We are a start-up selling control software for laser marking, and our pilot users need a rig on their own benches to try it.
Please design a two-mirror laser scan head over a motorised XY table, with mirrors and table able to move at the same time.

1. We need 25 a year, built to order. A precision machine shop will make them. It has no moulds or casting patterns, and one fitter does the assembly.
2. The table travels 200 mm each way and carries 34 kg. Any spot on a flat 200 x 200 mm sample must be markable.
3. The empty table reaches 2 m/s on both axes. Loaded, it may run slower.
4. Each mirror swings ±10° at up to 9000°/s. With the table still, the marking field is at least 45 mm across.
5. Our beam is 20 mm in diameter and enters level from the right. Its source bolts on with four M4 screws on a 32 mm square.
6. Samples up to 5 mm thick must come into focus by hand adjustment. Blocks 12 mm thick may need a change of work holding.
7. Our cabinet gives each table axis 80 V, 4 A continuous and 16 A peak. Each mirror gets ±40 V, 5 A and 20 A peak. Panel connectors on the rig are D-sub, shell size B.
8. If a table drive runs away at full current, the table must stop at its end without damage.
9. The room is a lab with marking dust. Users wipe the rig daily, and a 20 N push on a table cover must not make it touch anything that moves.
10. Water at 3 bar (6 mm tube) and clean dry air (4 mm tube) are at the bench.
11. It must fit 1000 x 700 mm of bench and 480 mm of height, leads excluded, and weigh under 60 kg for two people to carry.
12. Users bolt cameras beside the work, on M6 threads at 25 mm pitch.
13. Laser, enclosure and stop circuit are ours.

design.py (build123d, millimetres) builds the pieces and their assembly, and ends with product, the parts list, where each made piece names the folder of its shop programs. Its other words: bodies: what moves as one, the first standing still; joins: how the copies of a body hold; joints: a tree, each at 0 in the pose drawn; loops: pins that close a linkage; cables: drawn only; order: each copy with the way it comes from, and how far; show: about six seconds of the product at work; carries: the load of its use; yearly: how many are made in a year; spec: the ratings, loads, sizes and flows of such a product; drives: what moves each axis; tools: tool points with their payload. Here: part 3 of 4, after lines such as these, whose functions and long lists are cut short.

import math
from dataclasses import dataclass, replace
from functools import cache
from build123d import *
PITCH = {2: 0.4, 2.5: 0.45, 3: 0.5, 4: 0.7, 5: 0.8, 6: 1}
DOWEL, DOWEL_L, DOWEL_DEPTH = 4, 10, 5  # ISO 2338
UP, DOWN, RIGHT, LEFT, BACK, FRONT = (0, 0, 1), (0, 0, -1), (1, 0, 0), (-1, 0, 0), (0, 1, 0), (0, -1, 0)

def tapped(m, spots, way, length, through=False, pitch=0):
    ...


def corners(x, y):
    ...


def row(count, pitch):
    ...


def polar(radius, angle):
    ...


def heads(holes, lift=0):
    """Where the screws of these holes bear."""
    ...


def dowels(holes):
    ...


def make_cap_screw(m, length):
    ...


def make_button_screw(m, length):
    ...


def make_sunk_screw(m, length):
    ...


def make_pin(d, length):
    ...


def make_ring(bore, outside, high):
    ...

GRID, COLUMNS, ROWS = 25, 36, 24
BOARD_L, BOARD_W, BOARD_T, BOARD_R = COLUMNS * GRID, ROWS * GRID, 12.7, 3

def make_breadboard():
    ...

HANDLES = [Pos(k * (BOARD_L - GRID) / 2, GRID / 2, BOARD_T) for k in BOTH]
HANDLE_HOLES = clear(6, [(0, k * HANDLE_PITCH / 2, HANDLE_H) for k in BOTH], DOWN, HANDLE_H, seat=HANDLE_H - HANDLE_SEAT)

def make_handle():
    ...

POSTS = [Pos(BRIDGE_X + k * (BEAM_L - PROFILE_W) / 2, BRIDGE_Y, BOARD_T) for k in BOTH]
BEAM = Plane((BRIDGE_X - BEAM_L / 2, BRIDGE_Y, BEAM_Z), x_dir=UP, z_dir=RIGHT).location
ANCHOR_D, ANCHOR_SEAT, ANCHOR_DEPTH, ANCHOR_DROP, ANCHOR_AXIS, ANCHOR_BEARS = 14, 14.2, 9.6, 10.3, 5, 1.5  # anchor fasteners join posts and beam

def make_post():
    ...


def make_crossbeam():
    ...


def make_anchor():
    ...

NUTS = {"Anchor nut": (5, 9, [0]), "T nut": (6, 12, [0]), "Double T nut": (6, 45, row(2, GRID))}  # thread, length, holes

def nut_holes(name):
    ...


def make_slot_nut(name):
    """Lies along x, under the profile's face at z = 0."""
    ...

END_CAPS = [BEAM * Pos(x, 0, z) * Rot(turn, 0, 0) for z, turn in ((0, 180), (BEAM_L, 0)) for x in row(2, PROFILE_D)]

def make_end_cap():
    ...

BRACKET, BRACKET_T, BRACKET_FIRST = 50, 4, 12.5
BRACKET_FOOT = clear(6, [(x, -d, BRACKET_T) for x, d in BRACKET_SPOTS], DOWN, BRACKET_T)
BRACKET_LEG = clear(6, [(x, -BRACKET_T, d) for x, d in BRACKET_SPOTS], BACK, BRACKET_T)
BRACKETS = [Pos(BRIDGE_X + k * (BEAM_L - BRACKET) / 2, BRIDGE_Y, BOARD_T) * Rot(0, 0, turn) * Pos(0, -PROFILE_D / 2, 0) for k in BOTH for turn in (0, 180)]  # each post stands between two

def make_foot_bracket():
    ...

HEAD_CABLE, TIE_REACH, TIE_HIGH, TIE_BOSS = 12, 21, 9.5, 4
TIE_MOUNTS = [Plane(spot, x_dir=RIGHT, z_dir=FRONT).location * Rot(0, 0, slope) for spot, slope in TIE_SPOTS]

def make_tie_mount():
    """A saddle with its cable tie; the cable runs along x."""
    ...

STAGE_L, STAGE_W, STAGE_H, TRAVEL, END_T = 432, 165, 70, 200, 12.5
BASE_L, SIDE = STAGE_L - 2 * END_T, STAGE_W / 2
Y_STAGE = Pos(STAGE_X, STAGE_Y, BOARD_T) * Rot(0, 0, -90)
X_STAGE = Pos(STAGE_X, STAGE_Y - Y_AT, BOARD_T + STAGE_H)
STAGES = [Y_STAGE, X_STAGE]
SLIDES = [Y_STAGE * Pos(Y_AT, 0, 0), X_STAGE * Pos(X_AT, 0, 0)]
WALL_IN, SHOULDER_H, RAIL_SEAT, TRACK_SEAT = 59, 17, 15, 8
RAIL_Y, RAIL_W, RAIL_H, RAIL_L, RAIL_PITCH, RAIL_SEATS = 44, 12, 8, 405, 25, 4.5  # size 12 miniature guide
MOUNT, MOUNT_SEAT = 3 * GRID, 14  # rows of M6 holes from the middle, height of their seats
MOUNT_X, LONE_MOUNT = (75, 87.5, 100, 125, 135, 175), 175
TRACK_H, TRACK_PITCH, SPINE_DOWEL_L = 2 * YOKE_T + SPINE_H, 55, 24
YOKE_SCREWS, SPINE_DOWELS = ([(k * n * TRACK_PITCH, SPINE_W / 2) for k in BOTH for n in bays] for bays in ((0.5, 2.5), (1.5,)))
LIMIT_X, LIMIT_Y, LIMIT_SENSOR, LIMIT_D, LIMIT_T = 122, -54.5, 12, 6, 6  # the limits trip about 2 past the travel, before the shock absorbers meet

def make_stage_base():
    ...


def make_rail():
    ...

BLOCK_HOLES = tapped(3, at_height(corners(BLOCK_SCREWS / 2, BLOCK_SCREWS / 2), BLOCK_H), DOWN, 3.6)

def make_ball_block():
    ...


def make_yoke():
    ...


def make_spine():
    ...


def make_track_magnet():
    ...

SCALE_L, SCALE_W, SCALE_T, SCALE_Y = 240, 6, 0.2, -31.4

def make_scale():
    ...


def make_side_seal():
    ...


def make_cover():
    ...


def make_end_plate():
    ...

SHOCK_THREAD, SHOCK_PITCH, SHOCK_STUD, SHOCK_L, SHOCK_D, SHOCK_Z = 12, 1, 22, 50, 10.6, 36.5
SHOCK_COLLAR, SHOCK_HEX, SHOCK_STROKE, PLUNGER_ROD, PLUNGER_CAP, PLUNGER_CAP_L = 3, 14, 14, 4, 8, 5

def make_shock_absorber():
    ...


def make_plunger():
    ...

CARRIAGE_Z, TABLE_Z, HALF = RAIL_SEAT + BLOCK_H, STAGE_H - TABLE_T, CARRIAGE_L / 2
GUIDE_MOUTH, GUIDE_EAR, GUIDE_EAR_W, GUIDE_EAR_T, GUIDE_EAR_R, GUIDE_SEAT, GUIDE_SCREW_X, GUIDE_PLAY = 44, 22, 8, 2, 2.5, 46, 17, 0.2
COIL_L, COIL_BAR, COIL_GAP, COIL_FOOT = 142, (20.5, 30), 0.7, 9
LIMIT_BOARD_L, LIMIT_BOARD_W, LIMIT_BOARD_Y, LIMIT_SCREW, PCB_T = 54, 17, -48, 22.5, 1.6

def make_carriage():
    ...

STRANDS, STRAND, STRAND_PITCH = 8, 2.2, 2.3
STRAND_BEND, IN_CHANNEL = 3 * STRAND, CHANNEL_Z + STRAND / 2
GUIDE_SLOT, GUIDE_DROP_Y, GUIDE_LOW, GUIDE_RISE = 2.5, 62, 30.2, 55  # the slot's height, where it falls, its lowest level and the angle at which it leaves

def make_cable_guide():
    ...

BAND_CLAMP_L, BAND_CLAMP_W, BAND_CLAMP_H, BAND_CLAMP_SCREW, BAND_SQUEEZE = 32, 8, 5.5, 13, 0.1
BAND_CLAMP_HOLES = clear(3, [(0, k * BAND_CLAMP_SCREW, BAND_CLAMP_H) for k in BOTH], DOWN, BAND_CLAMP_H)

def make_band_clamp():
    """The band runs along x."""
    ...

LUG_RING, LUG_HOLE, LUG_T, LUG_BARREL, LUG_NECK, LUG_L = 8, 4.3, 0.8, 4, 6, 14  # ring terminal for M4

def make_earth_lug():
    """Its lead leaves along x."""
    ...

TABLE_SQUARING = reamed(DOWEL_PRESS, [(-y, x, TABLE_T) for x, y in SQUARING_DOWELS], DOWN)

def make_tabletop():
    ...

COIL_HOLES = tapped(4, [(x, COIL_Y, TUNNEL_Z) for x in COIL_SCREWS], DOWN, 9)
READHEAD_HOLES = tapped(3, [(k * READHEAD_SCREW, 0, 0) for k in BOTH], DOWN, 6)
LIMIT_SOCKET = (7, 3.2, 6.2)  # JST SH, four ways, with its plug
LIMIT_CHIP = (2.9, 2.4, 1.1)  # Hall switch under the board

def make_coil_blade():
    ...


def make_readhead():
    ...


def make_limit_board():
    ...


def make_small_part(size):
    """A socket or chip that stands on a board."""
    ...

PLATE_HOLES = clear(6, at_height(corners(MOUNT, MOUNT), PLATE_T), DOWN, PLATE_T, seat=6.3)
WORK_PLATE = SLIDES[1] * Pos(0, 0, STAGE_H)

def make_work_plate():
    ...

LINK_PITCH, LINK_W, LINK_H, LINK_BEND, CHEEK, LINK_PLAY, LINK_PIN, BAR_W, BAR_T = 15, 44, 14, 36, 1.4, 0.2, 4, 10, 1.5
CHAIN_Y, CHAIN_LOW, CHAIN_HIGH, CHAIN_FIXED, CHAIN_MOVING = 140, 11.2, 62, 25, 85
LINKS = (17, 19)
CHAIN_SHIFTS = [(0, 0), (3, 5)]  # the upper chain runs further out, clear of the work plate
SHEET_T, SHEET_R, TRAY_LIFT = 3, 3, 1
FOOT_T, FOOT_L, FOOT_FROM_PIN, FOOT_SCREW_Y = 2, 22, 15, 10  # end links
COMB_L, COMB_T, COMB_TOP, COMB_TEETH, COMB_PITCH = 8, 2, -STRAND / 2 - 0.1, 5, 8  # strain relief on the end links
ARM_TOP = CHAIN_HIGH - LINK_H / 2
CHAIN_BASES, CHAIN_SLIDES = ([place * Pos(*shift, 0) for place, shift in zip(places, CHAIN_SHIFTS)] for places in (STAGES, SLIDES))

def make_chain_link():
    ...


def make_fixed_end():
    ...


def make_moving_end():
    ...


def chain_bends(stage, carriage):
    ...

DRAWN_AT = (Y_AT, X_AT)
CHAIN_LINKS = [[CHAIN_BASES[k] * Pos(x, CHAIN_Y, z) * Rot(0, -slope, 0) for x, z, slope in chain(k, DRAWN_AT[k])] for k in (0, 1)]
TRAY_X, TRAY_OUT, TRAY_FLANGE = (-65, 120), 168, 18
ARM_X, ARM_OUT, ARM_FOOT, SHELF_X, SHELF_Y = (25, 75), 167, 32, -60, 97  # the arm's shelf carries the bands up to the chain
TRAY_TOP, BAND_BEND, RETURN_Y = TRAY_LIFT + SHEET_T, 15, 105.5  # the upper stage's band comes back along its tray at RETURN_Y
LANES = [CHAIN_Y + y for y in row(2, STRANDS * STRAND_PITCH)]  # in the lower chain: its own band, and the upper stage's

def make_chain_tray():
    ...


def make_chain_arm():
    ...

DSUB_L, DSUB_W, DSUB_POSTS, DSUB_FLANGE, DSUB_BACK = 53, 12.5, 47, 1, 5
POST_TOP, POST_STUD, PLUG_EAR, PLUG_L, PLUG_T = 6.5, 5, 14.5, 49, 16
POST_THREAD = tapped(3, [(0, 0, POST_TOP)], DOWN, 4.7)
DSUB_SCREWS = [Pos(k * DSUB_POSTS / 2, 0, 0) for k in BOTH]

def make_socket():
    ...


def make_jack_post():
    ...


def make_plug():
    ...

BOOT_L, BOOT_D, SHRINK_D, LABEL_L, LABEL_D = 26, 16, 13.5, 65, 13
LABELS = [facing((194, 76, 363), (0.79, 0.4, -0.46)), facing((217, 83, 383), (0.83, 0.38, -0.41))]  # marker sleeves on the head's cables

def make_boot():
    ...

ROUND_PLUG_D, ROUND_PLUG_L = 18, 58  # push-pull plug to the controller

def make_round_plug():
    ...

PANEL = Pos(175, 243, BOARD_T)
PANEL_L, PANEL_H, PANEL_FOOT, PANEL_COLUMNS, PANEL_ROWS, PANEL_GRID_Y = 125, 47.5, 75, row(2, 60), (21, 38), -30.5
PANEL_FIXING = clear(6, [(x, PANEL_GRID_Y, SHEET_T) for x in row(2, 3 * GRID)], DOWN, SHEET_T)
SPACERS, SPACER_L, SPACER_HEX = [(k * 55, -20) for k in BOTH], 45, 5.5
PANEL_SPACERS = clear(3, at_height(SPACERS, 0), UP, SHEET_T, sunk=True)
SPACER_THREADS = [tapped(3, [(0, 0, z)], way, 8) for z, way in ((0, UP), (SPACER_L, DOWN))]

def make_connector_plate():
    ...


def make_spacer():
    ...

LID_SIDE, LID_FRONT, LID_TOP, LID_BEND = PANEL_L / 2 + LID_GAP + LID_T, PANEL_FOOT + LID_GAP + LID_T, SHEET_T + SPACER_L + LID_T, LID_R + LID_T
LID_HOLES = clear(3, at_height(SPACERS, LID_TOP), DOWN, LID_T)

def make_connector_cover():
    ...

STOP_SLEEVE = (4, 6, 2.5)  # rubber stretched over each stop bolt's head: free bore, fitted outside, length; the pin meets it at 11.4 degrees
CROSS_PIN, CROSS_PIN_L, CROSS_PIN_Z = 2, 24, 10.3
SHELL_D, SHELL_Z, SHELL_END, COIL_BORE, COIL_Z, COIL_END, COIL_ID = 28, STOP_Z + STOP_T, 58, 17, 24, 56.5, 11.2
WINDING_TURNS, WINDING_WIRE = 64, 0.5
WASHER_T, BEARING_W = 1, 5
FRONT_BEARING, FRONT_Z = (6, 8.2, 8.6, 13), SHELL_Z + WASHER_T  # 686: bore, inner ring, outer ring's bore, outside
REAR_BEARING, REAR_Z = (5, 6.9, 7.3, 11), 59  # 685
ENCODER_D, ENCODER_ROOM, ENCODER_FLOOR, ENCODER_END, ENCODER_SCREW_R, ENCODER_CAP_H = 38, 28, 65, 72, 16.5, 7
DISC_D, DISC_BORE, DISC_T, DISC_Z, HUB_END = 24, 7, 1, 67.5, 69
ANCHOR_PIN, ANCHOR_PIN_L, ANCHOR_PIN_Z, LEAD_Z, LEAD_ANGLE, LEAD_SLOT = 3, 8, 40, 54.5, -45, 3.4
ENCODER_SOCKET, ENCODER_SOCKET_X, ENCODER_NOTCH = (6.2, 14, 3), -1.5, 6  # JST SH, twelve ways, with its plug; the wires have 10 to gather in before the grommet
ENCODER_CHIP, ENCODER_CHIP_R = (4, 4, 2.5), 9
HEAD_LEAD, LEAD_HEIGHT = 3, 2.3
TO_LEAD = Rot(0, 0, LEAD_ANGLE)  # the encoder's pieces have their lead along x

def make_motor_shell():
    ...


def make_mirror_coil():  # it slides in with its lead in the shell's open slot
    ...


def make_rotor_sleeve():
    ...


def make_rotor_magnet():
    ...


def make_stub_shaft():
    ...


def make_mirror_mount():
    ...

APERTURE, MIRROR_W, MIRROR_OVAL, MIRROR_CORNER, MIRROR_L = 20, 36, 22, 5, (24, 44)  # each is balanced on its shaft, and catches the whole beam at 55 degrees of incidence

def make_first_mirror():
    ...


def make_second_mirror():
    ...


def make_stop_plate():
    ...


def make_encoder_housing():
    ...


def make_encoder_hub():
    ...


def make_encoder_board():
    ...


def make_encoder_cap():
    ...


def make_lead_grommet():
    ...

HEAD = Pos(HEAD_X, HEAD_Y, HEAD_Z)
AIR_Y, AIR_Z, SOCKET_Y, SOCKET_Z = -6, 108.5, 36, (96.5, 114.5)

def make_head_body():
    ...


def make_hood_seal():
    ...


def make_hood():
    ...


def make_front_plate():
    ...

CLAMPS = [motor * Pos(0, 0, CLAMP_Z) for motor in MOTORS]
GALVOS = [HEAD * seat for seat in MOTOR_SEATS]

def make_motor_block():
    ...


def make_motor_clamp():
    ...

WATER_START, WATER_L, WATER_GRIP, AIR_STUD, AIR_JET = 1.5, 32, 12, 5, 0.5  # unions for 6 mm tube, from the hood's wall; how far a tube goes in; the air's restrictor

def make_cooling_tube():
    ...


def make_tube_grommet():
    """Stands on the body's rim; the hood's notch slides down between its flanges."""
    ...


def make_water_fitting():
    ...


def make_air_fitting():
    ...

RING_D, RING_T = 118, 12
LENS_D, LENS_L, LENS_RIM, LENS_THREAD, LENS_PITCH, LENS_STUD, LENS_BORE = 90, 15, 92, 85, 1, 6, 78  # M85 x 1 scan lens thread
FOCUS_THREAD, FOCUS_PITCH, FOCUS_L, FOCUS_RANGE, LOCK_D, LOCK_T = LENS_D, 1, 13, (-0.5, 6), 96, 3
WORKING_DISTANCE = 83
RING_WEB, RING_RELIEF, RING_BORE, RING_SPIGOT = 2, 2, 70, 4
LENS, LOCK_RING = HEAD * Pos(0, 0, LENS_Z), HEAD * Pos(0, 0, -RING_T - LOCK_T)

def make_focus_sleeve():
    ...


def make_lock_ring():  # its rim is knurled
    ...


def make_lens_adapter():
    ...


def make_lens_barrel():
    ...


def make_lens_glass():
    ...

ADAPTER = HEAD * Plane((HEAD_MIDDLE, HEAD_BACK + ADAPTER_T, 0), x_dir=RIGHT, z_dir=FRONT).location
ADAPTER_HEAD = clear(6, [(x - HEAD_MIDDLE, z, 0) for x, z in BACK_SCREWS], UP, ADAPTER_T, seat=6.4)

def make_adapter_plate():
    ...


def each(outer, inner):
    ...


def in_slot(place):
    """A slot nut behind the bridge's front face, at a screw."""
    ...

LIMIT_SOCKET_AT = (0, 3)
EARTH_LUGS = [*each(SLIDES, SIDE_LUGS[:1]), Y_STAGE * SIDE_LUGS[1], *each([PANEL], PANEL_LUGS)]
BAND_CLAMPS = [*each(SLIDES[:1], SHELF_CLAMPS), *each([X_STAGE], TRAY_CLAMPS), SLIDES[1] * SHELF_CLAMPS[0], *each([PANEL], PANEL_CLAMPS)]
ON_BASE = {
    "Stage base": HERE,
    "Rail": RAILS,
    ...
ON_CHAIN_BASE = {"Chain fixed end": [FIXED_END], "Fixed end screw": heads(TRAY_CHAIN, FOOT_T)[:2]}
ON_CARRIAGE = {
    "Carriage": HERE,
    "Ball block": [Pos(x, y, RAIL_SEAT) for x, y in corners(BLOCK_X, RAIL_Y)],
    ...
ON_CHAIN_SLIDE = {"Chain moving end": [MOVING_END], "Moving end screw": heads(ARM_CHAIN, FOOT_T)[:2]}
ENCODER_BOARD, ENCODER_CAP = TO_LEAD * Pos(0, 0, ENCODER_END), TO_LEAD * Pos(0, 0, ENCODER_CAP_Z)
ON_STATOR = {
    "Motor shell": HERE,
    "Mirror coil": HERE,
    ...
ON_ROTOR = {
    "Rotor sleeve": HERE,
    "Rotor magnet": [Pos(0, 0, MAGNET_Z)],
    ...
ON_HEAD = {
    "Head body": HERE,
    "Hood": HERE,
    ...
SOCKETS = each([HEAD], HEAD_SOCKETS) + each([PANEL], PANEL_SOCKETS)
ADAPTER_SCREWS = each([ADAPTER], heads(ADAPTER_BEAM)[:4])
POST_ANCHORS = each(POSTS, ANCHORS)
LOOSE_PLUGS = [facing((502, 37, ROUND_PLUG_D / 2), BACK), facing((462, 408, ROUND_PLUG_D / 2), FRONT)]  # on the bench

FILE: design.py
AT = {
    **{name: each(STAGES, places) for name, places in ON_BASE.items()},
    **{name: each(SLIDES, places) for name, places in ON_CARRIAGE.items()},
    **{name: each(CHAIN_BASES, places) for name, places in ON_CHAIN_BASE.items()},
    **{name: each(CHAIN_SLIDES, places) for name, places in ON_CHAIN_SLIDE.items()},
    **{name: each(GALVOS, places) for name, places in (ON_STATOR | ON_ROTOR).items()},
    **{name: each([HEAD], places) for name, places in ON_HEAD.items()},
    "Handle screw": each(HANDLES, heads(HANDLE_HOLES)),
    "Anchor screw": each(POST_ANCHORS, [Pos(ANCHOR_AXIS, 0, ANCHOR_BEARS) * Rot(180, 0, 0)]),
    "Anchor nut": each(POST_ANCHORS, [Pos(ANCHOR_AXIS, 0, ANCHOR_DROP) * Rot(180, 0, 0)]),
    "Foot screw": each(BRACKETS, heads(BRACKET_FOOT)),
    "Post screw": each(BRACKETS, heads(BRACKET_LEG)),
    "Double T nut": each(BRACKETS, [Plane((x, 0, BRACKET_FIRST + GRID / 2), x_dir=UP, z_dir=FRONT).location for x in row(2, GRID)]),
    "T nut": [in_slot(place) for place in ADAPTER_SCREWS + TIE_MOUNTS],
    "Tie screw": each(TIE_MOUNTS, [Pos(0, 0, TIE_BOSS)]),
    "Adapter screw": ADAPTER_SCREWS,
    "Head screw": each([ADAPTER], heads(ADAPTER_HEAD)),
    "Y stage screw": each([Y_STAGE], [Pos(x, y, MOUNT_SEAT) for reach in (5 * GRID, LONE_MOUNT) for x, y in corners(reach, MOUNT)]),
    "X stage screw": each([X_STAGE], [Pos(x, y, MOUNT_SEAT) for x, y in corners(MOUNT, MOUNT)]),
    "Stage dowel": each([SLIDES[0] * Pos(0, 0, TABLE_Z)], dowels(TABLE_SQUARING)),
    "Plate screw": each([WORK_PLATE], heads(PLATE_HOLES)),
    "Band screw": each(BAND_CLAMPS, heads(BAND_CLAMP_HOLES)),
    "Earth screw": each(EARTH_LUGS, [Pos(0, 0, LUG_T)]),
    "Spacer": [PANEL * Pos(x, y, SHEET_T) for x, y in SPACERS],
    "Spacer screw": each([PANEL], heads(PANEL_SPACERS)),
    "Connector cover screw": each([PANEL], heads(LID_HOLES)),
    "Connector plate screw": each([PANEL], heads(PANEL_FIXING)),
    "Jack post": each(SOCKETS, DSUB_SCREWS),
    "Plug screw": each(each(SOCKETS[:2], DSUB_SCREWS), [Pos(0, 0, PLUG_EAR)]),
}
SCREWS = {  # standard, thread, length; those in the mirror motors and on the carriages are set with threadlocker
    "Handle screw": ("ISO4762", 6, 20), "Anchor screw": ("ISO4762", 5, 16), "Foot screw": ("ISO7380", 6, 16), "Post screw": ("ISO7380", 6, 10), "Tie screw": ("ISO7380", 6, 10),
    "Adapter screw": ("ISO4762", 6, 10), "Head screw": ("ISO4762", 6, 12), "Y stage screw": ("ISO4762", 6, 25), "X stage screw": ("ISO4762", 6, 25), "Plate screw": ("ISO4762", 6, 12),
    "Connector plate screw": ("ISO7380", 6, 12), "Plug screw": ("ISO4762", 3, 12), "Rail screw": ("ISO4762", 3, 10), "Track screw": ("ISO4762", 4, 35), "End screw": ("ISO4762", 5, 20),
    "Cover screw": ("ISO7380", 3, 8), "Tray screw": ("ISO7380", 4, 10), "Fixed end screw": ("ISO7380", 3, 5), "Block screw": ("ISO4762", 3, 16), "Coil screw": ("ISO4762", 4, 12),
    "Readhead screw": ("ISO4762", 3, 20), "Limit screw": ("ISO7380", 2.5, 6), "Table screw": ("ISO4762", 5, 16), "Arm screw": ("ISO7380", 4, 10), "Moving end screw": ("ISO7380", 3, 5),
    "Stop bolt": ("ISO4762", 2.5, 6), "Housing screw": ("ISO7380", 2.5, 12), "Encoder cap screw": ("ISO4762", 2, 12), "Hub screw": ("ISO4762", 2, 6), "Hood screw": ("ISO4762", 4, 30),
    "Motor block screw": ("ISO4762", 4, 12), "Clamp screw": ("ISO4762", 4, 16), "Pinch screw": ("ISO4762", 4, 20), "Blanking screw": ("ISO10642", 3, 6), "Front screw": ("ISO10642", 2.5, 8),
    "Lens adapter screw": ("ISO4762", 4, 12), "Yoke screw": ("ISO7380", 4, 10), "Guide screw": ("ISO7380", 3, 8), "Band screw": ("ISO7380", 3, 8), "Earth screw": ("ISO7380", 4, 8),
    "Spacer screw": ("ISO10642", 3, 10), "Connector cover screw": ("ISO7380", 3, 8),
}


def placed(piece, places):
    return [place * piece for place in places]


def screws(name):
    standard, m, length = SCREWS[name]
    return placed({"ISO4762": make_cap_screw, "ISO7380": make_button_screw, "ISO10642": make_sunk_screw}[standard](m, length), AT[name])


if __name__ == "__main__":
    assembly = Compound(children=[
        make_breadboard(),  # Breadboard-1
        *placed(make_handle(), HANDLES),  # Handle
        *screws("Handle screw"),  # Handle screw
        *placed(make_post(), POSTS),  # Post
        BEAM * make_crossbeam(),  # Crossbeam-1
        *placed(make_anchor(), POST_ANCHORS),  # Anchor
        *screws("Anchor screw"),  # Anchor screw
        *placed(make_slot_nut("Anchor nut"), AT["Anchor nut"]),  # Anchor nut
        *placed(make_end_cap(), END_CAPS),  # End cap
        *placed(make_foot_bracket(), BRACKETS),  # Foot bracket
        *screws("Foot screw"),  # Foot screw
        *screws("Post screw"),  # Post screw
        *placed(make_slot_nut("Double T nut"), AT["Double T nut"]),  # Double T nut
        *placed(make_slot_nut("T nut"), AT["T nut"]),  # T nut
        *placed(make_tie_mount(), TIE_MOUNTS),  # Tie mount
        *screws("Tie screw"),  # Tie screw
        *placed(make_stage_base(), AT["Stage base"]),  # Stage base
        *screws("Y stage screw"),  # Y stage screw
        *screws("X stage screw"),  # X stage screw
        *placed(make_pin(DOWEL, DOWEL_L), AT["Stage dowel"]),  # Stage dowel
        *placed(make_rail(), AT["Rail"]),  # Rail
        *screws("Rail screw"),  # Rail screw

        *placed(make_yoke(), AT["Yoke"]),  # Yoke
        *placed(make_spine(), AT["Spine"]),  # Spine
        *placed(make_pin(DOWEL, SPINE_DOWEL_L), AT["Spine dowel"]),  # Spine dowel
        *screws("Yoke screw"),  # Yoke screw
        *placed(make_track_magnet(), AT["Track magnet"]),  # Track magnet
        *screws("Track screw"),  # Track screw
        *placed(make_scale(), AT["Scale"]),  # Scale
        *placed(make_pin(LIMIT_D, LIMIT_T), AT["Limit magnet"]),  # Limit magnet
        *placed(make_side_seal(), AT["Side seal"]),  # Side seal
        *placed(make_end_plate(), AT["End plate"]),  # End plate
        *screws("End screw"),  # End screw
        *placed(make_cover(), AT["Cover"]),  # Cover
        *screws("Cover screw"),  # Cover screw
        *placed(make_carriage(), AT["Carriage"]),  # Carriage
        *placed(make_ball_block(), AT["Ball block"]),  # Ball block
        *screws("Block screw"),  # Block screw
        *placed(make_coil_blade(), AT["Coil blade"]),  # Coil blade
        *screws("Coil screw"),  # Coil screw
        *placed(make_readhead(), AT["Readhead"]),  # Readhead
        *screws("Readhead screw"),  # Readhead screw
        *placed(make_limit_board(), AT["Limit board"]),  # Limit board
        *placed(make_small_part(LIMIT_SOCKET), AT["Limit socket"]),  # Limit socket
        *placed(make_small_part(LIMIT_CHIP), AT["Limit sensor"]),  # Limit sensor
        *screws("Limit screw"),  # Limit screw
        *placed(make_shock_absorber(), AT["Shock absorber"]),  # Shock absorber
        *placed(make_plunger(), AT["Plunger"]),  # Plunger
        *placed(make_cable_guide(), AT["Cable guide"]),  # Cable guide
        *screws("Guide screw"),  # Guide screw
        *placed(make_pin(DOWEL, DOWEL_L), AT["Table dowel"]),  # Table dowel
        *placed(make_tabletop(), AT["Tabletop"]),  # Tabletop
        *screws("Table screw"),  # Table screw
        WORK_PLATE * make_work_plate(),  # Work plate-1
        *screws("Plate screw"),  # Plate screw
        *placed(make_chain_tray(), AT["Chain tray"]),  # Chain tray
        *screws("Tray screw"),  # Tray screw
        *placed(make_chain_arm(), AT["Chain arm"]),  # Chain arm
        *screws("Arm screw"),  # Arm screw
        *placed(make_fixed_end(), AT["Chain fixed end"]),  # Chain fixed end
        *screws("Fixed end screw"),  # Fixed end screw
        *placed(make_chain_link(), CHAIN_LINKS[0] + CHAIN_LINKS[1]),  # Chain link
        *placed(make_moving_end(), AT["Chain moving end"]),  # Chain moving end
        *screws("Moving end screw"),  # Moving end screw
        *placed(make_band_clamp(), BAND_CLAMPS),  # Band clamp
        *screws("Band screw"),  # Band screw
        *placed(make_earth_lug(), EARTH_LUGS),  # Earth lug
        *screws("Earth screw"),  # Earth screw
        PANEL * make_connector_plate(),  # Connector plate-1
        *screws("Connector plate screw"),  # Connector plate screw
        *placed(make_spacer(), AT["Spacer"]),  # Spacer
        *screws("Spacer screw"),  # Spacer screw
        PANEL * make_connector_cover(),  # Connector cover-1
        *screws("Connector cover screw"),  # Connector cover screw
        *placed(make_socket(), SOCKETS[0::2]),  # Power socket
        *placed(make_socket(), SOCKETS[1::2]),  # Signal socket
        *placed(make_jack_post(), AT["Jack post"]),  # Jack post
        SOCKETS[0] * make_plug(),  # Power plug-1
        SOCKETS[1] * make_plug(),  # Signal plug-1
        *placed(make_round_plug(), LOOSE_PLUGS),  # Controller plug
        SOCKETS[1] * Pos(0, 0, PLUG_L) * make_boot(),  # Cable boot-1
        SOCKETS[0] * Pos(0, 0, PLUG_L) * make_ring(HEAD_CABLE + 0.4, SHRINK_D, BOOT_L),  # Shrink sleeve-1
        *placed(make_ring(HEAD_CABLE, LABEL_D, LABEL_L), LABELS),  # Marker sleeve
        *screws("Plug screw"),  # Plug screw
        ADAPTER * make_adapter_plate(),  # Adapter plate-1
        *screws("Adapter screw"),  # Adapter screw
        *screws("Head screw"),  # Head screw
        *placed(make_pin(DOWEL, DOWEL_L), AT["Head dowel"]),  # Head dowel
        HEAD * make_head_body(),  # Head body-1
        HEAD * make_hood(),  # Hood-1
        *placed(make_hood_seal(), AT["Hood seal"]),  # Hood seal
        *screws("Hood screw"),  # Hood screw
        *placed(make_pin(DOWEL, DOWEL_L), AT["Hood dowel"]),  # Hood dowel
        *screws("Blanking screw"),  # Blanking screw
        *placed(make_front_plate(), AT["Front plate"]),  # Front plate
        *screws("Front screw"),  # Front screw
        *placed(make_water_fitting(), AT["Water fitting"]),  # Water fitting
        *placed(make_tube_grommet(), AT["Tube grommet"]),  # Tube grommet
        *placed(make_air_fitting(), AT["Air fitting"]),  # Air fitting
        HEAD * make_lens_adapter(),  # Lens adapter-1
        *screws("Lens adapter screw"),  # Lens adapter screw
        LENS * make_focus_sleeve(),  # Focus sleeve-1
        LOCK_RING * make_lock_ring(),  # Lock ring-1
        LENS * make_lens_barrel(),  # Lens barrel-1
        LENS * make_lens_glass(),  # Lens glass-1
        HEAD * make_motor_block(),  # Motor block-1
        *screws("Motor block screw"),  # Motor block screw
        *placed(make_pin(DOWEL, DOWEL_L), AT["Motor block dowel"]),  # Motor block dowel
        HEAD * make_cooling_tube(),  # Cooling tube-1
        *placed(make_motor_clamp(), AT["Motor clamp"]),  # Motor clamp
        *screws("Clamp screw"),  # Clamp screw
        *screws("Pinch screw"),  # Pinch screw
        *placed(make_motor_shell(), AT["Motor shell"]),  # Motor shell
        *placed(make_mirror_coil(), AT["Mirror coil"]),  # Mirror coil
        *placed(make_pin(ANCHOR_PIN, ANCHOR_PIN_L), AT["Coil pin"]),  # Coil pin
        *placed(make_rotor_sleeve(), AT["Rotor sleeve"]),  # Rotor sleeve
        *placed(make_rotor_magnet(), AT["Rotor magnet"]),  # Rotor magnet
        *placed(make_stub_shaft(), AT["Stub shaft"]),  # Stub shaft
        *placed(make_ring(*FRONT_BEARING[:2], BEARING_W), AT["Front bearing inner"]),  # Front bearing inner
        *placed(make_ring(*FRONT_BEARING[2:], BEARING_W), AT["Front bearing outer"]),  # Front bearing outer
        *placed(make_ring(*REAR_BEARING[:2], BEARING_W), AT["Rear bearing inner"]),  # Rear bearing inner
        *placed(make_ring(*REAR_BEARING[2:], BEARING_W), AT["Rear bearing outer"]),  # Rear bearing outer
        *placed(make_ring(10.2, FRONT_BEARING[3] - 0.2, WASHER_T), AT["Wave washer"]),  # Wave washer
        *placed(make_stop_plate(), AT["Stop plate"]),  # Stop plate
        *screws("Stop bolt"),  # Stop bolt
        *placed(make_ring(*STOP_SLEEVE), AT["Stop sleeve"]),  # Stop sleeve
        *placed(make_mirror_mount(), AT["Mirror mount"]),  # Mirror mount
        *placed(make_pin(CROSS_PIN, CROSS_PIN_L), AT["Stop pin"]),  # Stop pin
        GALVOS[0] * make_first_mirror(),  # First mirror-1
        GALVOS[1] * make_second_mirror(),  # Second mirror-1
        *placed(make_encoder_housing(), AT["Encoder housing"]),  # Encoder housing
        *screws("Housing screw"),  # Housing screw
        *placed(make_encoder_hub(), AT["Encoder hub"]),  # Encoder hub
        *placed(make_ring(DISC_BORE, DISC_D, DISC_T), AT["Encoder disc"]),  # Encoder disc
        *screws("Hub screw"),  # Hub screw
        *placed(make_encoder_board(), AT["Encoder board"]),  # Encoder board
        *placed(make_small_part(ENCODER_CHIP), AT["Encoder chip"]),  # Encoder chip
        *placed(make_small_part(ENCODER_SOCKET), AT["Encoder socket"]),  # Encoder socket
        *placed(make_lead_grommet(), AT["Lead grommet"]),  # Lead grommet
        *placed(make_encoder_cap(), AT["Encoder cap"]),  # Encoder cap
        *screws("Encoder cap screw"),  # Encoder cap screw
    ])


# ================================================================ the product
def threads(*table):
    return [{"male": False, "d": h.tap, "pitch": h.pitch, "from": list(Vector(spot)), "to": list(Vector(spot) + Vector(h.way) * h.finished)} for h in table for spot in h.spots]


def thread(d, pitch, z0, z1, male=True):
    return [{"male": male, "d": d, "pitch": pitch, "from": [0, 0, z0], "to": [0, 0, z1]}]


def made(name, material, finish, **more):
    return {name: {"folder": name.lower().replace(" ", "_"), "material": material, "finish": finish, **more}}


def bought(name, what, material, finish, grams, **more):
    return {name: {"bought": what, "material": material, "finish": finish, "grams": grams, **more}}


def of(name, unit=0, units=2):
    """The copies of a piece that belong to one stage or mirror motor."""
    count = len(AT[name]) // units
    return [f"{name}-{unit * count + n + 1}" for n in range(count)]


def every(name):
    return of(name, 0, 1)


def numbered(name, *numbers):
    return [f"{name}-{n}" for n in numbers]


ALLOY, PROFILE_ALLOY, SHEET_ALLOY, STEEL, STAINLESS = "aluminium 6061-T6", "aluminium 6063-T6", "aluminium 5052-H32", "mild steel S235", "stainless steel 303"
BLACK, GREY, BRIGHT, PLASTIC, NYLON = "#26282a anodised aluminium", "#55565a anodised aluminium", "aluminium", "black plastic", "PA6-GF30"
# The whole grid is tapped; only the threads that take a screw are listed
BOARD_TAKEN = tapped(6, [(round(screw.position.X, 1), round(screw.position.Y, 1), BOARD_T) for name in ("Handle screw", "Foot screw", "Y stage screw", "Connector plate screw") for screw in AT[name]], DOWN, BOARD_T, True)
CHAIN, SCAN_LENS = "energy chain 44 x 14, pitch 15", f"f-theta scan lens, focal length 80, working distance {WORKING_DISTANCE}, M85x1"
SHOCK = f"hydraulic shock absorber M12x1 with stop collar, stroke {SHOCK_STROKE}, 22 J a stroke, 35 J in an emergency"
PIECES = {
    **made("Post", PROFILE_ALLOY, BRIGHT), **made("Crossbeam", PROFILE_ALLOY, BRIGHT), **made("Foot bracket", PROFILE_ALLOY, BRIGHT),
    **made("Stage base", ALLOY, BLACK), **made("End plate", ALLOY, BLACK), **made("Cover", SHEET_ALLOY, BLACK), **made("Carriage", ALLOY, BLACK), **made("Tabletop", ALLOY, BLACK),
    **made("Yoke", STEEL, "nickel"), **made("Spine", STEEL, "nickel"), **made("Work plate", ALLOY, GREY), **made("Limit board", "FR4", "green plastic"),
    **made("Chain tray", SHEET_ALLOY, BLACK), **made("Chain arm", SHEET_ALLOY, BLACK), **made("Connector plate", SHEET_ALLOY, BLACK), **made("Connector cover", SHEET_ALLOY, BLACK),
    **made("Cable guide", "resin", PLASTIC), **made("Cooling tube", "stainless steel 316", "stainless steel"),
    **made("Adapter plate", ALLOY, BLACK), **made("Head body", ALLOY, BLACK), **made("Hood", ALLOY, BLACK), **made("Front plate", SHEET_ALLOY, "#364a78 paint"),
    **made("Lens adapter", ALLOY, BLACK, threads=thread(FOCUS_THREAD, FOCUS_PITCH, -RING_T, -RING_WEB - RING_RELIEF, False)), **made("Motor block", ALLOY, BLACK), **made("Motor clamp", ALLOY, BRIGHT),
    **made("Focus sleeve", ALLOY, BLACK, threads=thread(FOCUS_THREAD, FOCUS_PITCH, 0, FOCUS_L) + thread(LENS_THREAD, LENS_PITCH, 0, FOCUS_L, False)),
    **made("Lock ring", ALLOY, BLACK, threads=thread(FOCUS_THREAD, FOCUS_PITCH, 0, LOCK_T, False)),
    **made("Motor shell", "free-cutting steel 11SMnPb30", "nickel"), **made("Rotor sleeve", STAINLESS, "stainless steel"), **made("Stub shaft", STAINLESS, "stainless steel"),
    **made("Mirror mount", "aluminium 7075-T6", BRIGHT), **made("Stop plate", "stainless steel 304", "stainless steel"), **made("Encoder housing", ALLOY, BLACK), **made("Encoder hub", ALLOY, BRIGHT),
    **made("Encoder cap", ALLOY, BLACK), **made("Encoder board", "FR4", "green plastic"),
    **bought("Breadboard", "solid aluminium optical breadboard 900 x 600 x 12.7, M6 on a 25 grid", ALLOY, "#343836 anodised aluminium", 17900, threads=threads(BOARD_TAKEN)),
    **bought("Handle", "bridge handle, 150 between screws", NYLON, PLASTIC, 70),
    **bought("Anchor", "anchor fastener for 25 series profile", "zinc", "zinc steel", 5),
    **{name: {"bought": f"T-slot nut M{m}, 25 series, {length} long", "material": STEEL, "finish": "zinc steel", "threads": threads(nut_holes(name))} for name, (m, length, _) in NUTS.items()},
    **bought("End cap", "push-in end cap 50 x 50", "PA6", PLASTIC, 9),
    **bought("Tie mount", "screw-on cable tie mount with tie", "PA6", PLASTIC, 3),
    **bought("Rail", f"profile rail MGN12, {RAIL_L} long", "bearing steel 100Cr6", "steel", 263),
    **bought("Ball block", "recirculating ball block MGN12H, preloaded", "bearing steel 100Cr6", "steel", 54, threads=threads(BLOCK_HOLES)),
    **bought("Track magnet", "neodymium block magnet N45 30 x 20 x 5", "neodymium", "nickel", 22.5),
    **bought("Coil blade", "ironless three-phase linear motor coil, 142 long, 78 N at 4 A, with Hall sensors and thermistor", "copper", "#3a2a20 plastic", 330, threads=threads(COIL_HOLES)),
    **bought("Scale", "self-adhesive optical tape scale, 20 um period, with home mark", "stainless steel 304", "brass", 2),
    **bought("Readhead", "optical linear encoder readhead 5 V", "zinc", "dark grey paint", 12, threads=threads(READHEAD_HOLES)),
    "Limit magnet": {"bought": f"MAGNET {LIMIT_D}x{LIMIT_T}"},
    **bought("Limit socket", "JST SH connector, 4 ways, keyed", "PA6", "white plastic", 0.2),
    **bought("Limit sensor", "Hall switch, SOT-23", "PC", PLASTIC, 0.01),
    **bought("Side seal", "polyurethane seal strip 19.5 x 1", "TPU", "black rubber", 9.5),
    **bought("Shock absorber", SHOCK, "steel C45", "blackened steel", 30, threads=thread(SHOCK_THREAD, SHOCK_PITCH, 0, -SHOCK_STUD)),
    **bought("Plunger", SHOCK, "stainless steel 420", "steel", 5),
    **bought("Band clamp", "screw-down flat cable clamp, 19 x 2.1", "PA6", PLASTIC, 1),
    **bought("Earth lug", "crimp ring terminal M4 for 0.5 mm2, with toothed ring", "copper", "tin", 0.8),
    **bought("Spacer", f"hexagon spacer M3 x {SPACER_L}, tapped at both ends", "brass C360", "nickel", 9, threads=threads(*SPACER_THREADS)),
    **bought("Chain link", CHAIN + ", link", NYLON, PLASTIC, 3.5),
    **bought("Chain fixed end", CHAIN + ", end bracket with pins", NYLON, PLASTIC, 7),
    **bought("Chain moving end", CHAIN + ", end bracket with eyes", NYLON, PLASTIC, 6),
    **bought("Power socket", "D-sub panel connector 9W4, shell B, four removable contacts of 20 A", STEEL, "nickel", 14),
    **bought("Signal socket", "D-sub panel connector, 25 ways, shell B, crimp contacts", STEEL, "nickel", 12),
    **bought("Jack post", "D-sub jack post M3", "brass C360", "nickel", 1, threads=thread(3, PITCH[3], DSUB_FLANGE, -POST_STUD) + threads(POST_THREAD)),
    **bought("Power plug", "D-sub cable plug 9W4, 20 A, in a metal hood with cable clamp", "zinc", "nickel", 70),
    **bought("Signal plug", "D-sub cable plug, 25 ways, in a metal hood with cable clamp", "zinc", "nickel", 70),
    **bought("Controller plug", "keyed push-pull cable plug, size 3B, with collet cable clamp", "brass C360", "chrome", 45),
    **bought("Cable boot", "heat-shrink cable boot 16 x 26", "TPE", "white plastic", 2),
    **bought("Shrink sleeve", "heat-shrink sleeve 13.5 x 26", "TPE", PLASTIC, 0.7),
    **bought("Marker sleeve", f"heat-shrink cable marker sleeve {LABEL_D} x {LABEL_L}", "TPE", "#c9c6ba plastic", 1.4),
    **bought("Hood seal", "O-ring 175 x 1.5", "rubber NBR", "black rubber", 1),
    **bought("Water fitting", "straight compression union for 6 mm tube", "stainless steel 316", "stainless steel", 25),
    **bought("Tube grommet", "slide-in grommet for 6 mm, wall 8", "rubber EPDM", "black rubber", 1.6),
    **bought("Air fitting", f"push-in fitting M5 for 4 mm tube, with seal and fixed restrictor {AIR_JET}", "brass C360", "nickel", 6, threads=thread(5, PITCH[5], 0, -AIR_STUD)),
    **bought("Lens barrel", SCAN_LENS, ALLOY, BLACK, 150, threads=thread(LENS_THREAD, LENS_PITCH, 0, LENS_STUD)),
    **bought("Lens glass", SCAN_LENS, "glass", "clear", 260),
    **bought("Mirror coil", f"galvanometer motor coil, {WINDING_TURNS} turns of {WINDING_WIRE} wire, potted on its bobbin, 4 A rms, 20 A peak", "copper", "copper", 22),
    **bought("Rotor magnet", "neodymium rod magnet N42 9 x 28, magnetised across, with a step ground along its poles", "neodymium", "nickel", 13),
    **bought("Wave washer", "wave washer 10.2 x 12.8 for bearing preload, 1.8 high when free, 15 N at 1.0", "spring steel", "steel", 0.1),
    **bought("First mirror", f"coated silicon scan mirror, oval {MIRROR_W} x {MIRROR_OVAL}", "glass", "chrome", 4),
    **bought("Second mirror", f"coated silicon scan mirror {MIRROR_W} x {MIRROR_L[1]}", "glass", "chrome", 9),
    **bought("Encoder disc", "glass encoder disc 24 x 7, 20 um period, with index mark", "glass", "chrome", 1),
    **bought("Encoder chip", "reflective optical encoder readhead chip 5 V, analogue sine and cosine 1 Vpp, with index", "PC", PLASTIC, 0.1),
    **bought("Encoder socket", "JST SH connector, 12 ways, keyed", "PA6", "white plastic", 0.4),
    **{f"{end} bearing {ring}": {"bought": f"BEARING {size}", "radial_play": "MC5, 13 to 20 um"} for end, size in (("Front", 686), ("Rear", 685)) for ring in ("inner", "outer")},  # pressing the inner rings on takes up part of the play
    **{name: {"bought": f"ISO2338 {DOWEL}x{DOWEL_L}"} for name in ("Table dowel", "Stage dowel", "Hood dowel", "Head dowel", "Motor block dowel")},
    "Spine dowel": {"bought": f"ISO2338 {DOWEL}x{SPINE_DOWEL_L}"},
    "Coil pin": {"bought": f"ISO2338 {ANCHOR_PIN}x{ANCHOR_PIN_L}", "material": "stainless steel 316", "finish": "stainless steel"},  # not magnetic: its tip stands in the rotor's field
    **bought("Stop pin", f"hardened dowel pin ISO 8734, {CROSS_PIN} m6 x {CROSS_PIN_L}", "bearing steel 100Cr6", "steel", 0.6),
    **bought("Stop sleeve", f"rubber sleeve, bore {STOP_SLEEVE[0]}, 6 x 2.5 when stretched over a 4.5 head", "rubber NBR", "black rubber", 0.04),
    **bought("Lead grommet", "slide-in cable grommet for 3 mm", "rubber EPDM", "black rubber", 0.2),
    **{name: {"bought": f"{standard} M{m}x{length}", "finish": "blackened steel" if name in ("Tie screw", "Handle screw") else "stainless steel"} for name, (standard, m, length) in SCREWS.items()},
}
PIECES["End screw"] = {"bought": PIECES["End screw"]["bought"] + " 10.9", "finish": "zinc steel"}  # an emergency stop pulls on each with 9.3 kN, of 11.8 kN proof load

# ---------------------------------------------------------------- bodies and joints
AXES, MIRROR_AXES, MIRRORS = ("Y", "X"), ("A", "B"), ("First mirror-1", "Second mirror-1")
BASES, CARRIAGES, ROTORS = ("frame", "Y carriage"), ("Y carriage", "X carriage"), ("rotor A", "rotor B")
LINK_BODIES = [[f"{AXES[k]} chain link {n + 1}" for n in range(LINKS[k])] for k in (0, 1)]
LINK_JOINTS = [[f"{AXES[k]} chain pin {n + 1}" for n in range(LINKS[k])] for k in (0, 1)]
LINK_COPIES = [[f"Chain link-{k * LINKS[0] + n + 1}" for n in range(LINKS[k])] for k in (0, 1)]
MIRROR_SWING = 10


def all_of(table, unit):
    return [copy for name in table for copy in of(name, unit)]


def point(place, spot=(0, 0, 0)):
    return [round(v, 4) for v in (place * Pos(*spot)).position]


def towards(place, way):
    return [round(v, 6) for v in ((place * Pos(*way)).position - place.position).normalized()]


def band_screws(*clamps):
    return [screw for n in clamps for screw in of("Band screw", n - 1, len(BAND_CLAMPS))]


def band_clamps(*clamps):
    return numbered("Band clamp", *clamps) + band_screws(*clamps)


def earth_stud(n):
    return [f"Earth lug-{n}", f"Earth screw-{n}"]


FOCUS_TURNS = [360 * lift / FOCUS_PITCH for lift in FOCUS_RANGE]
BY_HAND = {"type": "screw", "at": point(LOCK_RING), "axis": list(UP), "pitch": FOCUS_PITCH, "holds_by": ["Lock ring-1", "Lens adapter-1"]}
BODIES = {
    "frame": ["Breadboard-1"],
    "Y carriage": all_of(ON_CARRIAGE | ON_CHAIN_SLIDE, 0) + all_of(ON_BASE | ON_CHAIN_BASE, 1) + every("X stage screw") + every("Stage dowel") + band_clamps(1, 2, 3, 4) + earth_stud(1),
    "X carriage": all_of(ON_CARRIAGE | ON_CHAIN_SLIDE, 1) + ["Work plate-1"] + every("Plate screw") + band_clamps(5) + earth_stud(2),
    "lens": ["Focus sleeve-1", "Lens barrel-1", "Lens glass-1"],
    "lock ring": ["Lock ring-1"],
    **{ROTORS[k]: all_of(ON_ROTOR, k) + [MIRRORS[k]] for k in (0, 1)},
    **{body: [copy] for k in (0, 1) for body, copy in zip(LINK_BODIES[k], LINK_COPIES[k])},
}
JOINTS = [
    *[{"name": AXES[k], "type": "slide", "on": BASES[k], "moves": CARRIAGES[k], "at": point(SLIDES[k], (0, 0, RAIL_SEAT + RAIL_H)), "axis": towards(STAGES[k], RIGHT),
       "range": [-TRAVEL / 2 - DRAWN_AT[k], TRAVEL / 2 - DRAWN_AT[k]]} for k in (0, 1)],
    *[{"name": MIRROR_AXES[k], "type": "hinge", "on": "frame", "moves": ROTORS[k], "at": point(GALVOS[k], (0, 0, ANCHOR_PIN_Z)), "axis": towards(GALVOS[k], UP), "range": [-MIRROR_SWING, MIRROR_SWING]} for k in (0, 1)],
    {"name": "focus", "on": "frame", "moves": "lens", "range": FOCUS_TURNS, "after": {"lock": -FOCUS_TURNS[1]}, **BY_HAND},
    {"name": "lock", "on": "lens", "moves": "lock ring", "range": [-FOCUS_TURNS[1], 0], **BY_HAND},
    *[{"name": LINK_JOINTS[k][n], "type": "hinge", "on": [BASES[k], *LINK_BODIES[k]][n], "moves": LINK_BODIES[k][n], "at": point(CHAIN_LINKS[k][n]), "axis": towards(STAGES[k], FRONT),
       "range": [round(-bend, 2) - 0.01, round(LINK_BEND - bend, 2)], "limp": True} for k in (0, 1) for n, bend in enumerate(chain_bends(k, DRAWN_AT[k]))],
]


def joined(how, firsts, seconds):
    """Each of the first copies with its share of the second."""
    return [[copy, seconds[n * len(seconds) // len(firsts)], how] for n, copy in enumerate(firsts)]


JOINS = [
    *[join for how, first, second in (
        ("glue", "Track magnet", "Yoke"), ("glue", "Scale", "Stage base"), ("glue", "Limit magnet", "Stage base"), ("glue", "Side seal", "Stage base"), ("solder", "Limit socket", "Limit board"), ("solder", "Limit sensor", "Limit board"),
        ("press", "Spine dowel", "Spine"), ("press", "Table dowel", "Carriage"), ("press", "Hood dowel", "Head body"), ("press", "Head dowel", "Head body"), ("press", "Motor block dowel", "Motor block"),
        ("glue", "Mirror coil", "Motor shell"), ("press", "Coil pin", "Motor shell"), ("glue", "Rotor magnet", "Rotor sleeve"), ("glue", "Stub shaft", "Rotor sleeve"),
        ("press", "Front bearing inner", "Stub shaft"), ("press", "Rear bearing inner", "Rotor sleeve"), ("press", "Stop pin", "Stub shaft"), ("glue", "Mirror mount", "Stub shaft"), ("press", "Stop sleeve", "Stop bolt"),
        ("glue", "Encoder disc", "Encoder hub"), ("solder", "Encoder chip", "Encoder board"), ("solder", "Encoder socket", "Encoder board"), ("clamp", "Motor clamp", "Motor shell"),
        ("glue", "Cooling tube", "Motor block"), ("crimp", "Water fitting", "Cooling tube"),
    ) for join in joined(how, every(first), every(second))],
    *joined("glue", MIRRORS, every("Mirror mount")),
    *joined("press", every("Stage dowel"), ["Tabletop-1"]),
    *joined("press", numbered("End cap", 1, 2, 3, 4), ["Crossbeam-1"]),
    ["Cable boot-1", "Signal plug-1", "glue"], ["Shrink sleeve-1", "Power plug-1", "glue"],  # shrunk onto the cable, with hot-melt glue inside
]

# ---------------------------------------------------------------- cables
# Supplies, all in the controller's cabinet, where the stop button cuts the drives and the laser:
#   +-40 V, 5 A, 20 A peak, linear mirror amplifiers: lower head cable, Power socket-1, a lead to each mirror coil.
#   5 V, 0.3 A, scan controller: upper head cable, Signal socket-1, a lead to each encoder board. Sine and cosine of both readheads come back
#     as buffered analogue pairs, which the controller interpolates; each mirror homes on its disc's index mark.
#   80 V, 4 A, 16 A peak, stage servo drives: Power socket-2 (Y) and Power socket-3 (X), three phases and earth as single flexing cores of 0.5 mm2.
#   5 V, 0.4 A, stage servo drives: Signal socket-2 (Y) and Signal socket-3 (X), screened miniature cables: limit board, Hall sensors and thermistor, two for the readhead.
# Each earth core ends on a stud of its own on the carriage; a lead earths the connector plate, and another the lower base from there.
# Threads, the seats of screw heads and the coil's seat are masked from the anodising, so that what is screwed to these parts is earthed too.
# Fuses and current limits are in the drives. No axis has a brake.
BAND = ("earth", "phase", "phase", "phase", "limit", "hall", "encoder", "encoder")
COIL_LEAD_Z, ON_SHELF, ON_TRAY, ON_FOOT = 38.5, ARM_TOP + STRAND / 2, TRAY_TOP + STRAND / 2, SHEET_T + STRAND / 2
COMB_END = FOOT_FROM_PIN + FOOT_L + COMB_L + 1


def via(body, place, *stations):
    return [[body, point(place, spot), towards(place, way)] for spot, way in stations]


def band(body, place, offset, *stations):
    """One strand of a band whose middle passes (x, y, z, heading, rise); it lies offset to the left."""
    return [via(body, place * Pos(x, y, z) * Rot(0, 0, heading) * Rot(0, -rise, 0), ((0, offset, 0), RIGHT))[0] for x, y, z, heading, rise in stations]


def from_lug(body, n):
    return via(body, EARTH_LUGS[n], ((LUG_L, 0, LUG_BARREL / 2), RIGHT))


def guide_run():
    """The band's middle through the guide, and up to the level of the shelf."""
    across, up = polar(STRAND_BEND, GUIDE_RISE - 90)
    low, lift = GUIDE_DROP_Y + STRAND_BEND, STRAND_BEND + up
    high = low + across + (ON_SHELF - GUIDE_LOW - 2 * lift) / math.tan(math.radians(GUIDE_RISE))
    return [(0, y, z, 90, rise) for y, z, rise in (
        (GUIDE_MOUTH, IN_CHANNEL, 0), (GUIDE_DROP_Y - STRAND_BEND, IN_CHANNEL, 0), (GUIDE_DROP_Y, IN_CHANNEL - STRAND_BEND, -90), (GUIDE_DROP_Y, GUIDE_LOW + STRAND_BEND, -90), (low, GUIDE_LOW, 0),
        (low + across, GUIDE_LOW + lift, GUIDE_RISE), (high, ON_SHELF - lift, GUIDE_RISE), (high + across, ON_SHELF, 0))]


def carriage_run(k, kind, x, lane):
    """From the coil, readhead, limit board or earth stud, under the shelf's clamp and round into the chain's lane."""
    body, place, guided = CARRIAGES[k], SLIDES[k], guide_run()
    if kind == "earth":
        start, guided = from_lug(body, k) + via(body, place, ((x - 6, SIDE + 5, ON_SHELF - 5), (0.6, 0.45, 0.65))), [(0, SHELF_Y, ON_SHELF, 90, 0)]
    elif kind in ("phase", "hall"):
        start = via(body, place, ((x, COIL_BAR[1], COIL_LEAD_Z), BACK))
    else:
        y, z = (SCALE_Y, CARRIAGE_Z) if kind == "encoder" else (LIMIT_BOARD_Y + LIMIT_SOCKET_AT[1], CARRIAGE_Z + LIMIT_SOCKET[2])
        start = via(body, place, ((x, y, z), UP), ((x, y, IN_CHANNEL - STRAND_BEND), UP), ((x, y + STRAND_BEND, IN_CHANNEL), BACK))
    return start + band(body, place, -x, *guided, (0, lane - BAND_BEND, ON_SHELF, 90, 0), (BAND_BEND, lane, ON_SHELF, 0, 0))


def chain_run(k, lane, offset):
    """From comb to comb, and down onto the tray. The chain turns the band over."""
    y = lane + offset
    links = [via(body, place, ((LINK_PITCH / 2, y - CHAIN_Y, 0), LEFT))[0] for body, place in zip(LINK_BODIES[k], CHAIN_LINKS[k])]
    return [*via(CARRIAGES[k], CHAIN_SLIDES[k], *[((CHAIN_MOVING - back, y, CHAIN_HIGH), RIGHT) for back in (COMB_END, FOOT_FROM_PIN)]), *reversed(links),
            *via(BASES[k], CHAIN_BASES[k], *[((CHAIN_FIXED - back, y, CHAIN_LOW), LEFT) for back in (FOOT_FROM_PIN, COMB_END)], ((CHAIN_FIXED - COMB_END - 16, y, ON_TRAY), LEFT))]


def between_chains(offset):
    """The upper stage's band: back along its tray under two clamps, down past the tray's end, and in under its base to the clamp on the lower shelf."""
    lane, start, dip = CHAIN_Y + CHAIN_SHIFTS[1][1], CHAIN_FIXED + CHAIN_SHIFTS[1][0] - COMB_END - 16, -3
    radius = (lane - RETURN_Y) / 2
    return band(BASES[1], X_STAGE, offset, (start - radius, lane - radius, ON_TRAY, 270, 0), (start, RETURN_Y, ON_TRAY, 0, 0), (TRAY_X[1], RETURN_Y, ON_TRAY, 0, 0),
                (LANES[1] - BAND_BEND, RETURN_Y, dip, 0, 0), (LANES[1], RETURN_Y - BAND_BEND, dip, 270, 0)) + band(
        CARRIAGES[0], SLIDES[0], offset, (SHELF_X, LANES[1], ON_SHELF, 0, 0), (BAND_BEND, LANES[1], ON_SHELF, 0, 0))


def panel_run(k, offset, z):
    """From the lower tray through the connector cover's notch, under a clamp and up to the socket."""
    x0, y0, _ = point(PANEL.inverse() * Y_STAGE, (TRAY_X[0], LANES[k], 0))
    x1, y1 = PANEL_COLUMNS[k], -LID_FRONT - 1
    swerve = 2 * math.degrees(math.atan2(x1 - x0, y1 - y0))
    return band("frame", PANEL, offset, (x0, y0, ON_TRAY, 90, 0), ((x0 + x1) / 2, (y0 + y1) / 2, ON_FOOT, 90 - swerve, 0), (x1, y1, ON_FOOT, 90, 0),
                (x1, 2 * BAND_CLAMP_W - PANEL_FOOT, ON_FOOT, 90, 0), (x1, -DSUB_BACK, z, 90, 0))


def stage_cable(k, n):
    kind, x = BAND[n], row(STRANDS, STRAND_PITCH)[n]
    if k:
        run = carriage_run(1, kind, x, CHAIN_Y + CHAIN_SHIFTS[1][1]) + chain_run(1, CHAIN_Y, -x) + between_chains(x)
    else:
        run = carriage_run(0, kind, x, LANES[0])
    offset = x if k else -x
    return {"d": STRAND, "finish": "white plastic", "through": run + chain_run(0, LANES[k], offset) + panel_run(k, -offset, PANEL_ROWS[kind not in ("earth", "phase")])}


def earth_lead(*stations):
    return {"d": STRAND, "finish": "#8fb030 plastic", "through": [station for part in stations for station in part]}


def head_lead(start, way, stations, socket, x):
    return {"d": HEAD_LEAD, "finish": "grey plastic", "through": via("frame", start, ((0, 0, 0), way)) + stations + via("frame", SOCKETS[socket], ((x, 0, -DSUB_BACK), UP))}

def head_cable(socket, mount, after, plug):
    return {"d": HEAD_CABLE, "finish": "black rubber", "through": [
        *via("frame", SOCKETS[socket], ((0, 0, PLUG_L), UP), ((0, 0, PLUG_L + BOOT_L + 2), UP)), *via("frame", LABELS[socket], *[((0, 0, z), UP) for z in (0, LABEL_L / 2, LABEL_L)]),
        *via("frame", TIE_MOUNTS[mount], ((0, -TIE_REACH, TIE_HIGH), RIGHT)), *via("frame", Location(), *after), *via("frame", LOOSE_PLUGS[plug], ((0, 0, ROUND_PLUG_L), DOWN))]}


COIL_LEADS = [galvo * TO_LEAD * Pos(COIL_BORE / 2, 0, LEAD_Z) for galvo in GALVOS]
ENCODER_LEADS = [galvo * ENCODER_CAP * Pos(ENCODER_SOCKET_X + ENCODER_SOCKET[0] / 2, 0, LEAD_HEIGHT) for galvo in GALVOS]
OUT_OF_MOTOR = ((ENCODER_D / 2, 0, 0), RIGHT)


def service_loop(z):
    """Slack behind the upright motor, so that the hood lifts off with its sockets wired."""
    return via("frame", HEAD, *[((x, y, z), way) for x, y, way in ((36, 40, BACK), (25, 51, LEFT), (-12, 51, LEFT), (-22, 61, BACK), (-12, 71, RIGHT), (34, 71, RIGHT), (44, 61, FRONT))])


CABLES = [
    *[stage_cable(k, n) for k in (0, 1) for n in range(STRANDS)],
    earth_lead(from_lug("frame", 4), via("frame", PANEL, ((PANEL_COLUMNS[1] - 11, -DSUB_BACK, PANEL_ROWS[0]), BACK))),
    earth_lead(from_lug("frame", 3), via("frame", PANEL, ((-GRID / 2, -LID_FRONT - 3, ON_FOOT), FRONT), ((-26, -93, 11), LEFT), ((-65, -93, 11), LEFT)),
               via("frame", EARTH_LUGS[2], ((2 * LUG_L, 0, LUG_BARREL / 2), LEFT), ((LUG_L, 0, LUG_BARREL / 2), LEFT))),
    head_lead(COIL_LEADS[0], RIGHT, via("frame", COIL_LEADS[0], ((16, 0, 0), RIGHT)) + service_loop(SOCKET_Z[0]), 0, 15),
    head_lead(COIL_LEADS[1], RIGHT, via("frame", HEAD, ((-MIRROR_L[1] / 2 - LEAD_Z, 0, 72), UP), ((-55, -2, 91), RIGHT), ((-5, -2, 91), RIGHT), ((5, -12, 91), FRONT), ((-5, -22, 91), LEFT),
                                        ((-35, -22, 91), LEFT), ((-45, -14.5, 97.5), (0, 15, 13)), ((-35, -7, 104), RIGHT), ((18, -6, 101), RIGHT)), 0, -16),
    head_lead(ENCODER_LEADS[0], RIGHT, via("frame", ENCODER_LEADS[0], ((23, 0, 0), RIGHT)) + service_loop(SOCKET_Z[1]), 1, 15),
    head_lead(ENCODER_LEADS[1], RIGHT, via("frame", ENCODER_LEADS[1], OUT_OF_MOTOR) + via(
        "frame", HEAD, ((-79, 24, 88), (0.4, 0.7, 0.6)), ((-52, 62, 112), (1, 0.2, 0.3)), ((-34, 46, 118), FRONT), ((-34, 11, 118), FRONT), ((-19, -4, 118), RIGHT), ((18, -4, 116), RIGHT)), 1, -16),
    head_cable(0, 1, [((352, 116, 205), (0.56, 0, -0.82)), ((398, 117, 147), (0.64, 0.17, -0.75)), ((442, 140, 98), (0.58, 0.24, -0.78)), ((488, 149, 41), (0.5, -0.2, -0.84))], 0),
    head_cable(1, 0, [((371, 116, 266), (0.6, 0.03, -0.8)), ((400, 118, 226), (0.57, 0.13, -0.81)), ((434, 142, 174), (0.4, 0.42, -0.8)), ((456, 215, 84), (-0.1, 0.7, -0.7)), ((456, 288, 26), (0.08, 0.88, -0.47))], 1),
]


# ---------------------------------------------------------------- order of assembly
def put(copies, way=None, travel=40, place=Location()):
    copies = [copies] if isinstance(copies, str) else copies
    return {"put": copies, "from": towards(place, way), "travel": travel} if way else {"put": copies}


def group(name, *steps):
    return {"group": name, "steps": list(steps)}


def stage_steps(k):
    def fit(name, way=None, travel=40, pick=slice(None)):
        return put(of(name, k)[pick], way, travel, STAGES[k])

    def bring(name, way, travel):
        return put(f"@{AXES[k]} {name}", way, travel, STAGES[k])

    first, second, axis = slice(0, 1), slice(1, 2), AXES[k]
    return [
        # The bare steel is bolted up first; each magnet is then pushed into its pocket from the open side, and the track is handled as one piece
        group(f"{axis} track", fit("Spine"), fit("Spine dowel", UP), fit("Yoke", DOWN, pick=first), fit("Yoke screw", DOWN, 20, slice(0, len(YOKE_SCREWS))),
              fit("Yoke", UP, pick=second), fit("Yoke screw", UP, 20, slice(len(YOKE_SCREWS), None)), fit("Track magnet", BACK)),
        group(f"{axis} base", fit("Stage base"), fit("Rail", UP), fit("Rail screw", UP), fit("Scale", UP), fit("Limit magnet", UP), fit("Side seal", UP), bring("track", UP, 40), fit("Track screw", UP, 50)),
        bring("base", UP, 60), put(every(f"{axis} stage screw"), UP, 60),
        group(f"{axis} limit board", fit("Limit board"), fit("Limit sensor", DOWN, 10), fit("Limit socket", UP, 10)),
        group(f"{axis} carriage", fit("Carriage"), *[put([body, plunger], way, 70, STAGES[k]) for body, plunger, way in zip(of("Shock absorber", k), of("Plunger", k), (LEFT, LEFT, RIGHT, RIGHT))],
              fit("Readhead", DOWN), fit("Readhead screw", UP), bring("limit board", DOWN, 30), fit("Limit screw", DOWN), fit("Coil blade", DOWN), fit("Coil screw", UP),
              fit("Cable guide", UP), fit("Guide screw", UP), fit("Table dowel", UP)),
        # The blocks go onto the rails one by one and are screwed last: the master rail's against the carriage's lips, the others where they run
        fit("Ball block", LEFT, 250, slice(0, 2)), bring("carriage", RIGHT, 380), fit("Ball block", RIGHT, 250, slice(2, 4)), fit("Block screw", UP),
        *[step for n, way in enumerate((LEFT, RIGHT)) for step in (fit("End plate", way, 40, slice(n, n + 1)), fit("End screw", way, 30, slice(2 * n, 2 * n + 2)))],
        fit("Cover", UP), fit("Cover screw", UP), fit("Tabletop", UP), fit("Table screw", UP),
        *[put(copy, BACK, 20, STAGES[k]) for copy in earth_stud(k + 1)],
        fit("Chain tray", BACK), fit("Tray screw", BACK, 20), fit("Chain fixed end", UP), fit("Fixed end screw", UP, 20),
    ]


def chain_steps(k, *clamps):
    """The bands are clamped and tied to the arm before it goes onto the carriage."""
    return [
        group(f"{AXES[k]} arm", put(of("Chain arm", k)), put(of("Chain moving end", k), UP, 20), put(of("Moving end screw", k), UP, 20), *clamp_down(*clamps)),
        put(f"@{AXES[k]} arm", BACK, 140, STAGES[k]), put(of("Arm screw", k), BACK, 20, STAGES[k]),
        *[{"put": [link], "in_place": "opened"} for link in LINK_COPIES[k]],  # the cheeks spring apart and snap over the pins
    ]


def clamp_down(*clamps):
    return [put(numbered("Band clamp", *clamps), UP, 20), put(band_screws(*clamps), UP, 20)]


def motor_steps(k):
    def fit(name, way=None, travel=30, pick=slice(None)):
        return put(of(name, k)[pick], way, travel, GALVOS[k])

    def bring(name, way, travel):
        return put(f"@{name} {MIRROR_AXES[k]}", way, travel, GALVOS[k])

    def bearing(end, way):
        return put(of(f"{end} bearing inner", k) + of(f"{end} bearing outer", k), way, 30, GALVOS[k])

    axis = MIRROR_AXES[k]
    return [
        # The glue sets with both journals in one vee. The disc's index mark is turned to the middle of the swing before the hub's screw is drawn tight
        group(f"rotor {axis}", fit("Rotor sleeve"), fit("Rotor magnet", DOWN, 40), fit("Stub shaft", DOWN), bearing("Front", DOWN), bearing("Rear", UP)),
        group(f"disc {axis}", fit("Encoder hub"), fit("Encoder disc", UP, 10)),
        group(f"board {axis}", fit("Encoder board"), fit("Encoder chip", DOWN, 10), fit("Encoder socket", UP, 10)),
        group(f"motor {axis}", fit("Motor shell"), fit("Mirror coil", UP, 45), fit("Coil pin", FRONT, 15, slice(0, 1)), fit("Coil pin", BACK, 15, slice(1, 2)),
              fit("Encoder housing", UP), fit("Housing screw", UP), bring("rotor", DOWN, 60), fit("Wave washer", DOWN), fit("Stop plate", DOWN), fit("Stop bolt", DOWN), fit("Stop sleeve", DOWN),
              fit("Mirror mount", DOWN), fit("Stop pin", RIGHT), bring("disc", UP, 20), fit("Hub screw", UP), bring("board", UP, 20), fit("Lead grommet", UP), fit("Encoder cap", UP), fit("Encoder cap screw", UP),
              fit("Motor clamp", DOWN, 60), put(of("Pinch screw", k), FRONT, 30, CLAMPS[k]), put(MIRRORS[k], DOWN, 20, GALVOS[k])),
    ]


def clamp_steps(k):  # the pinch screw is drawn tight last, once the motor is turned to centre the beam
    return [put(f"@motor {MIRROR_AXES[k]}", UP, 90, CLAMPS[k]), put(of("Clamp screw", k), UP, 50, CLAMPS[k])]
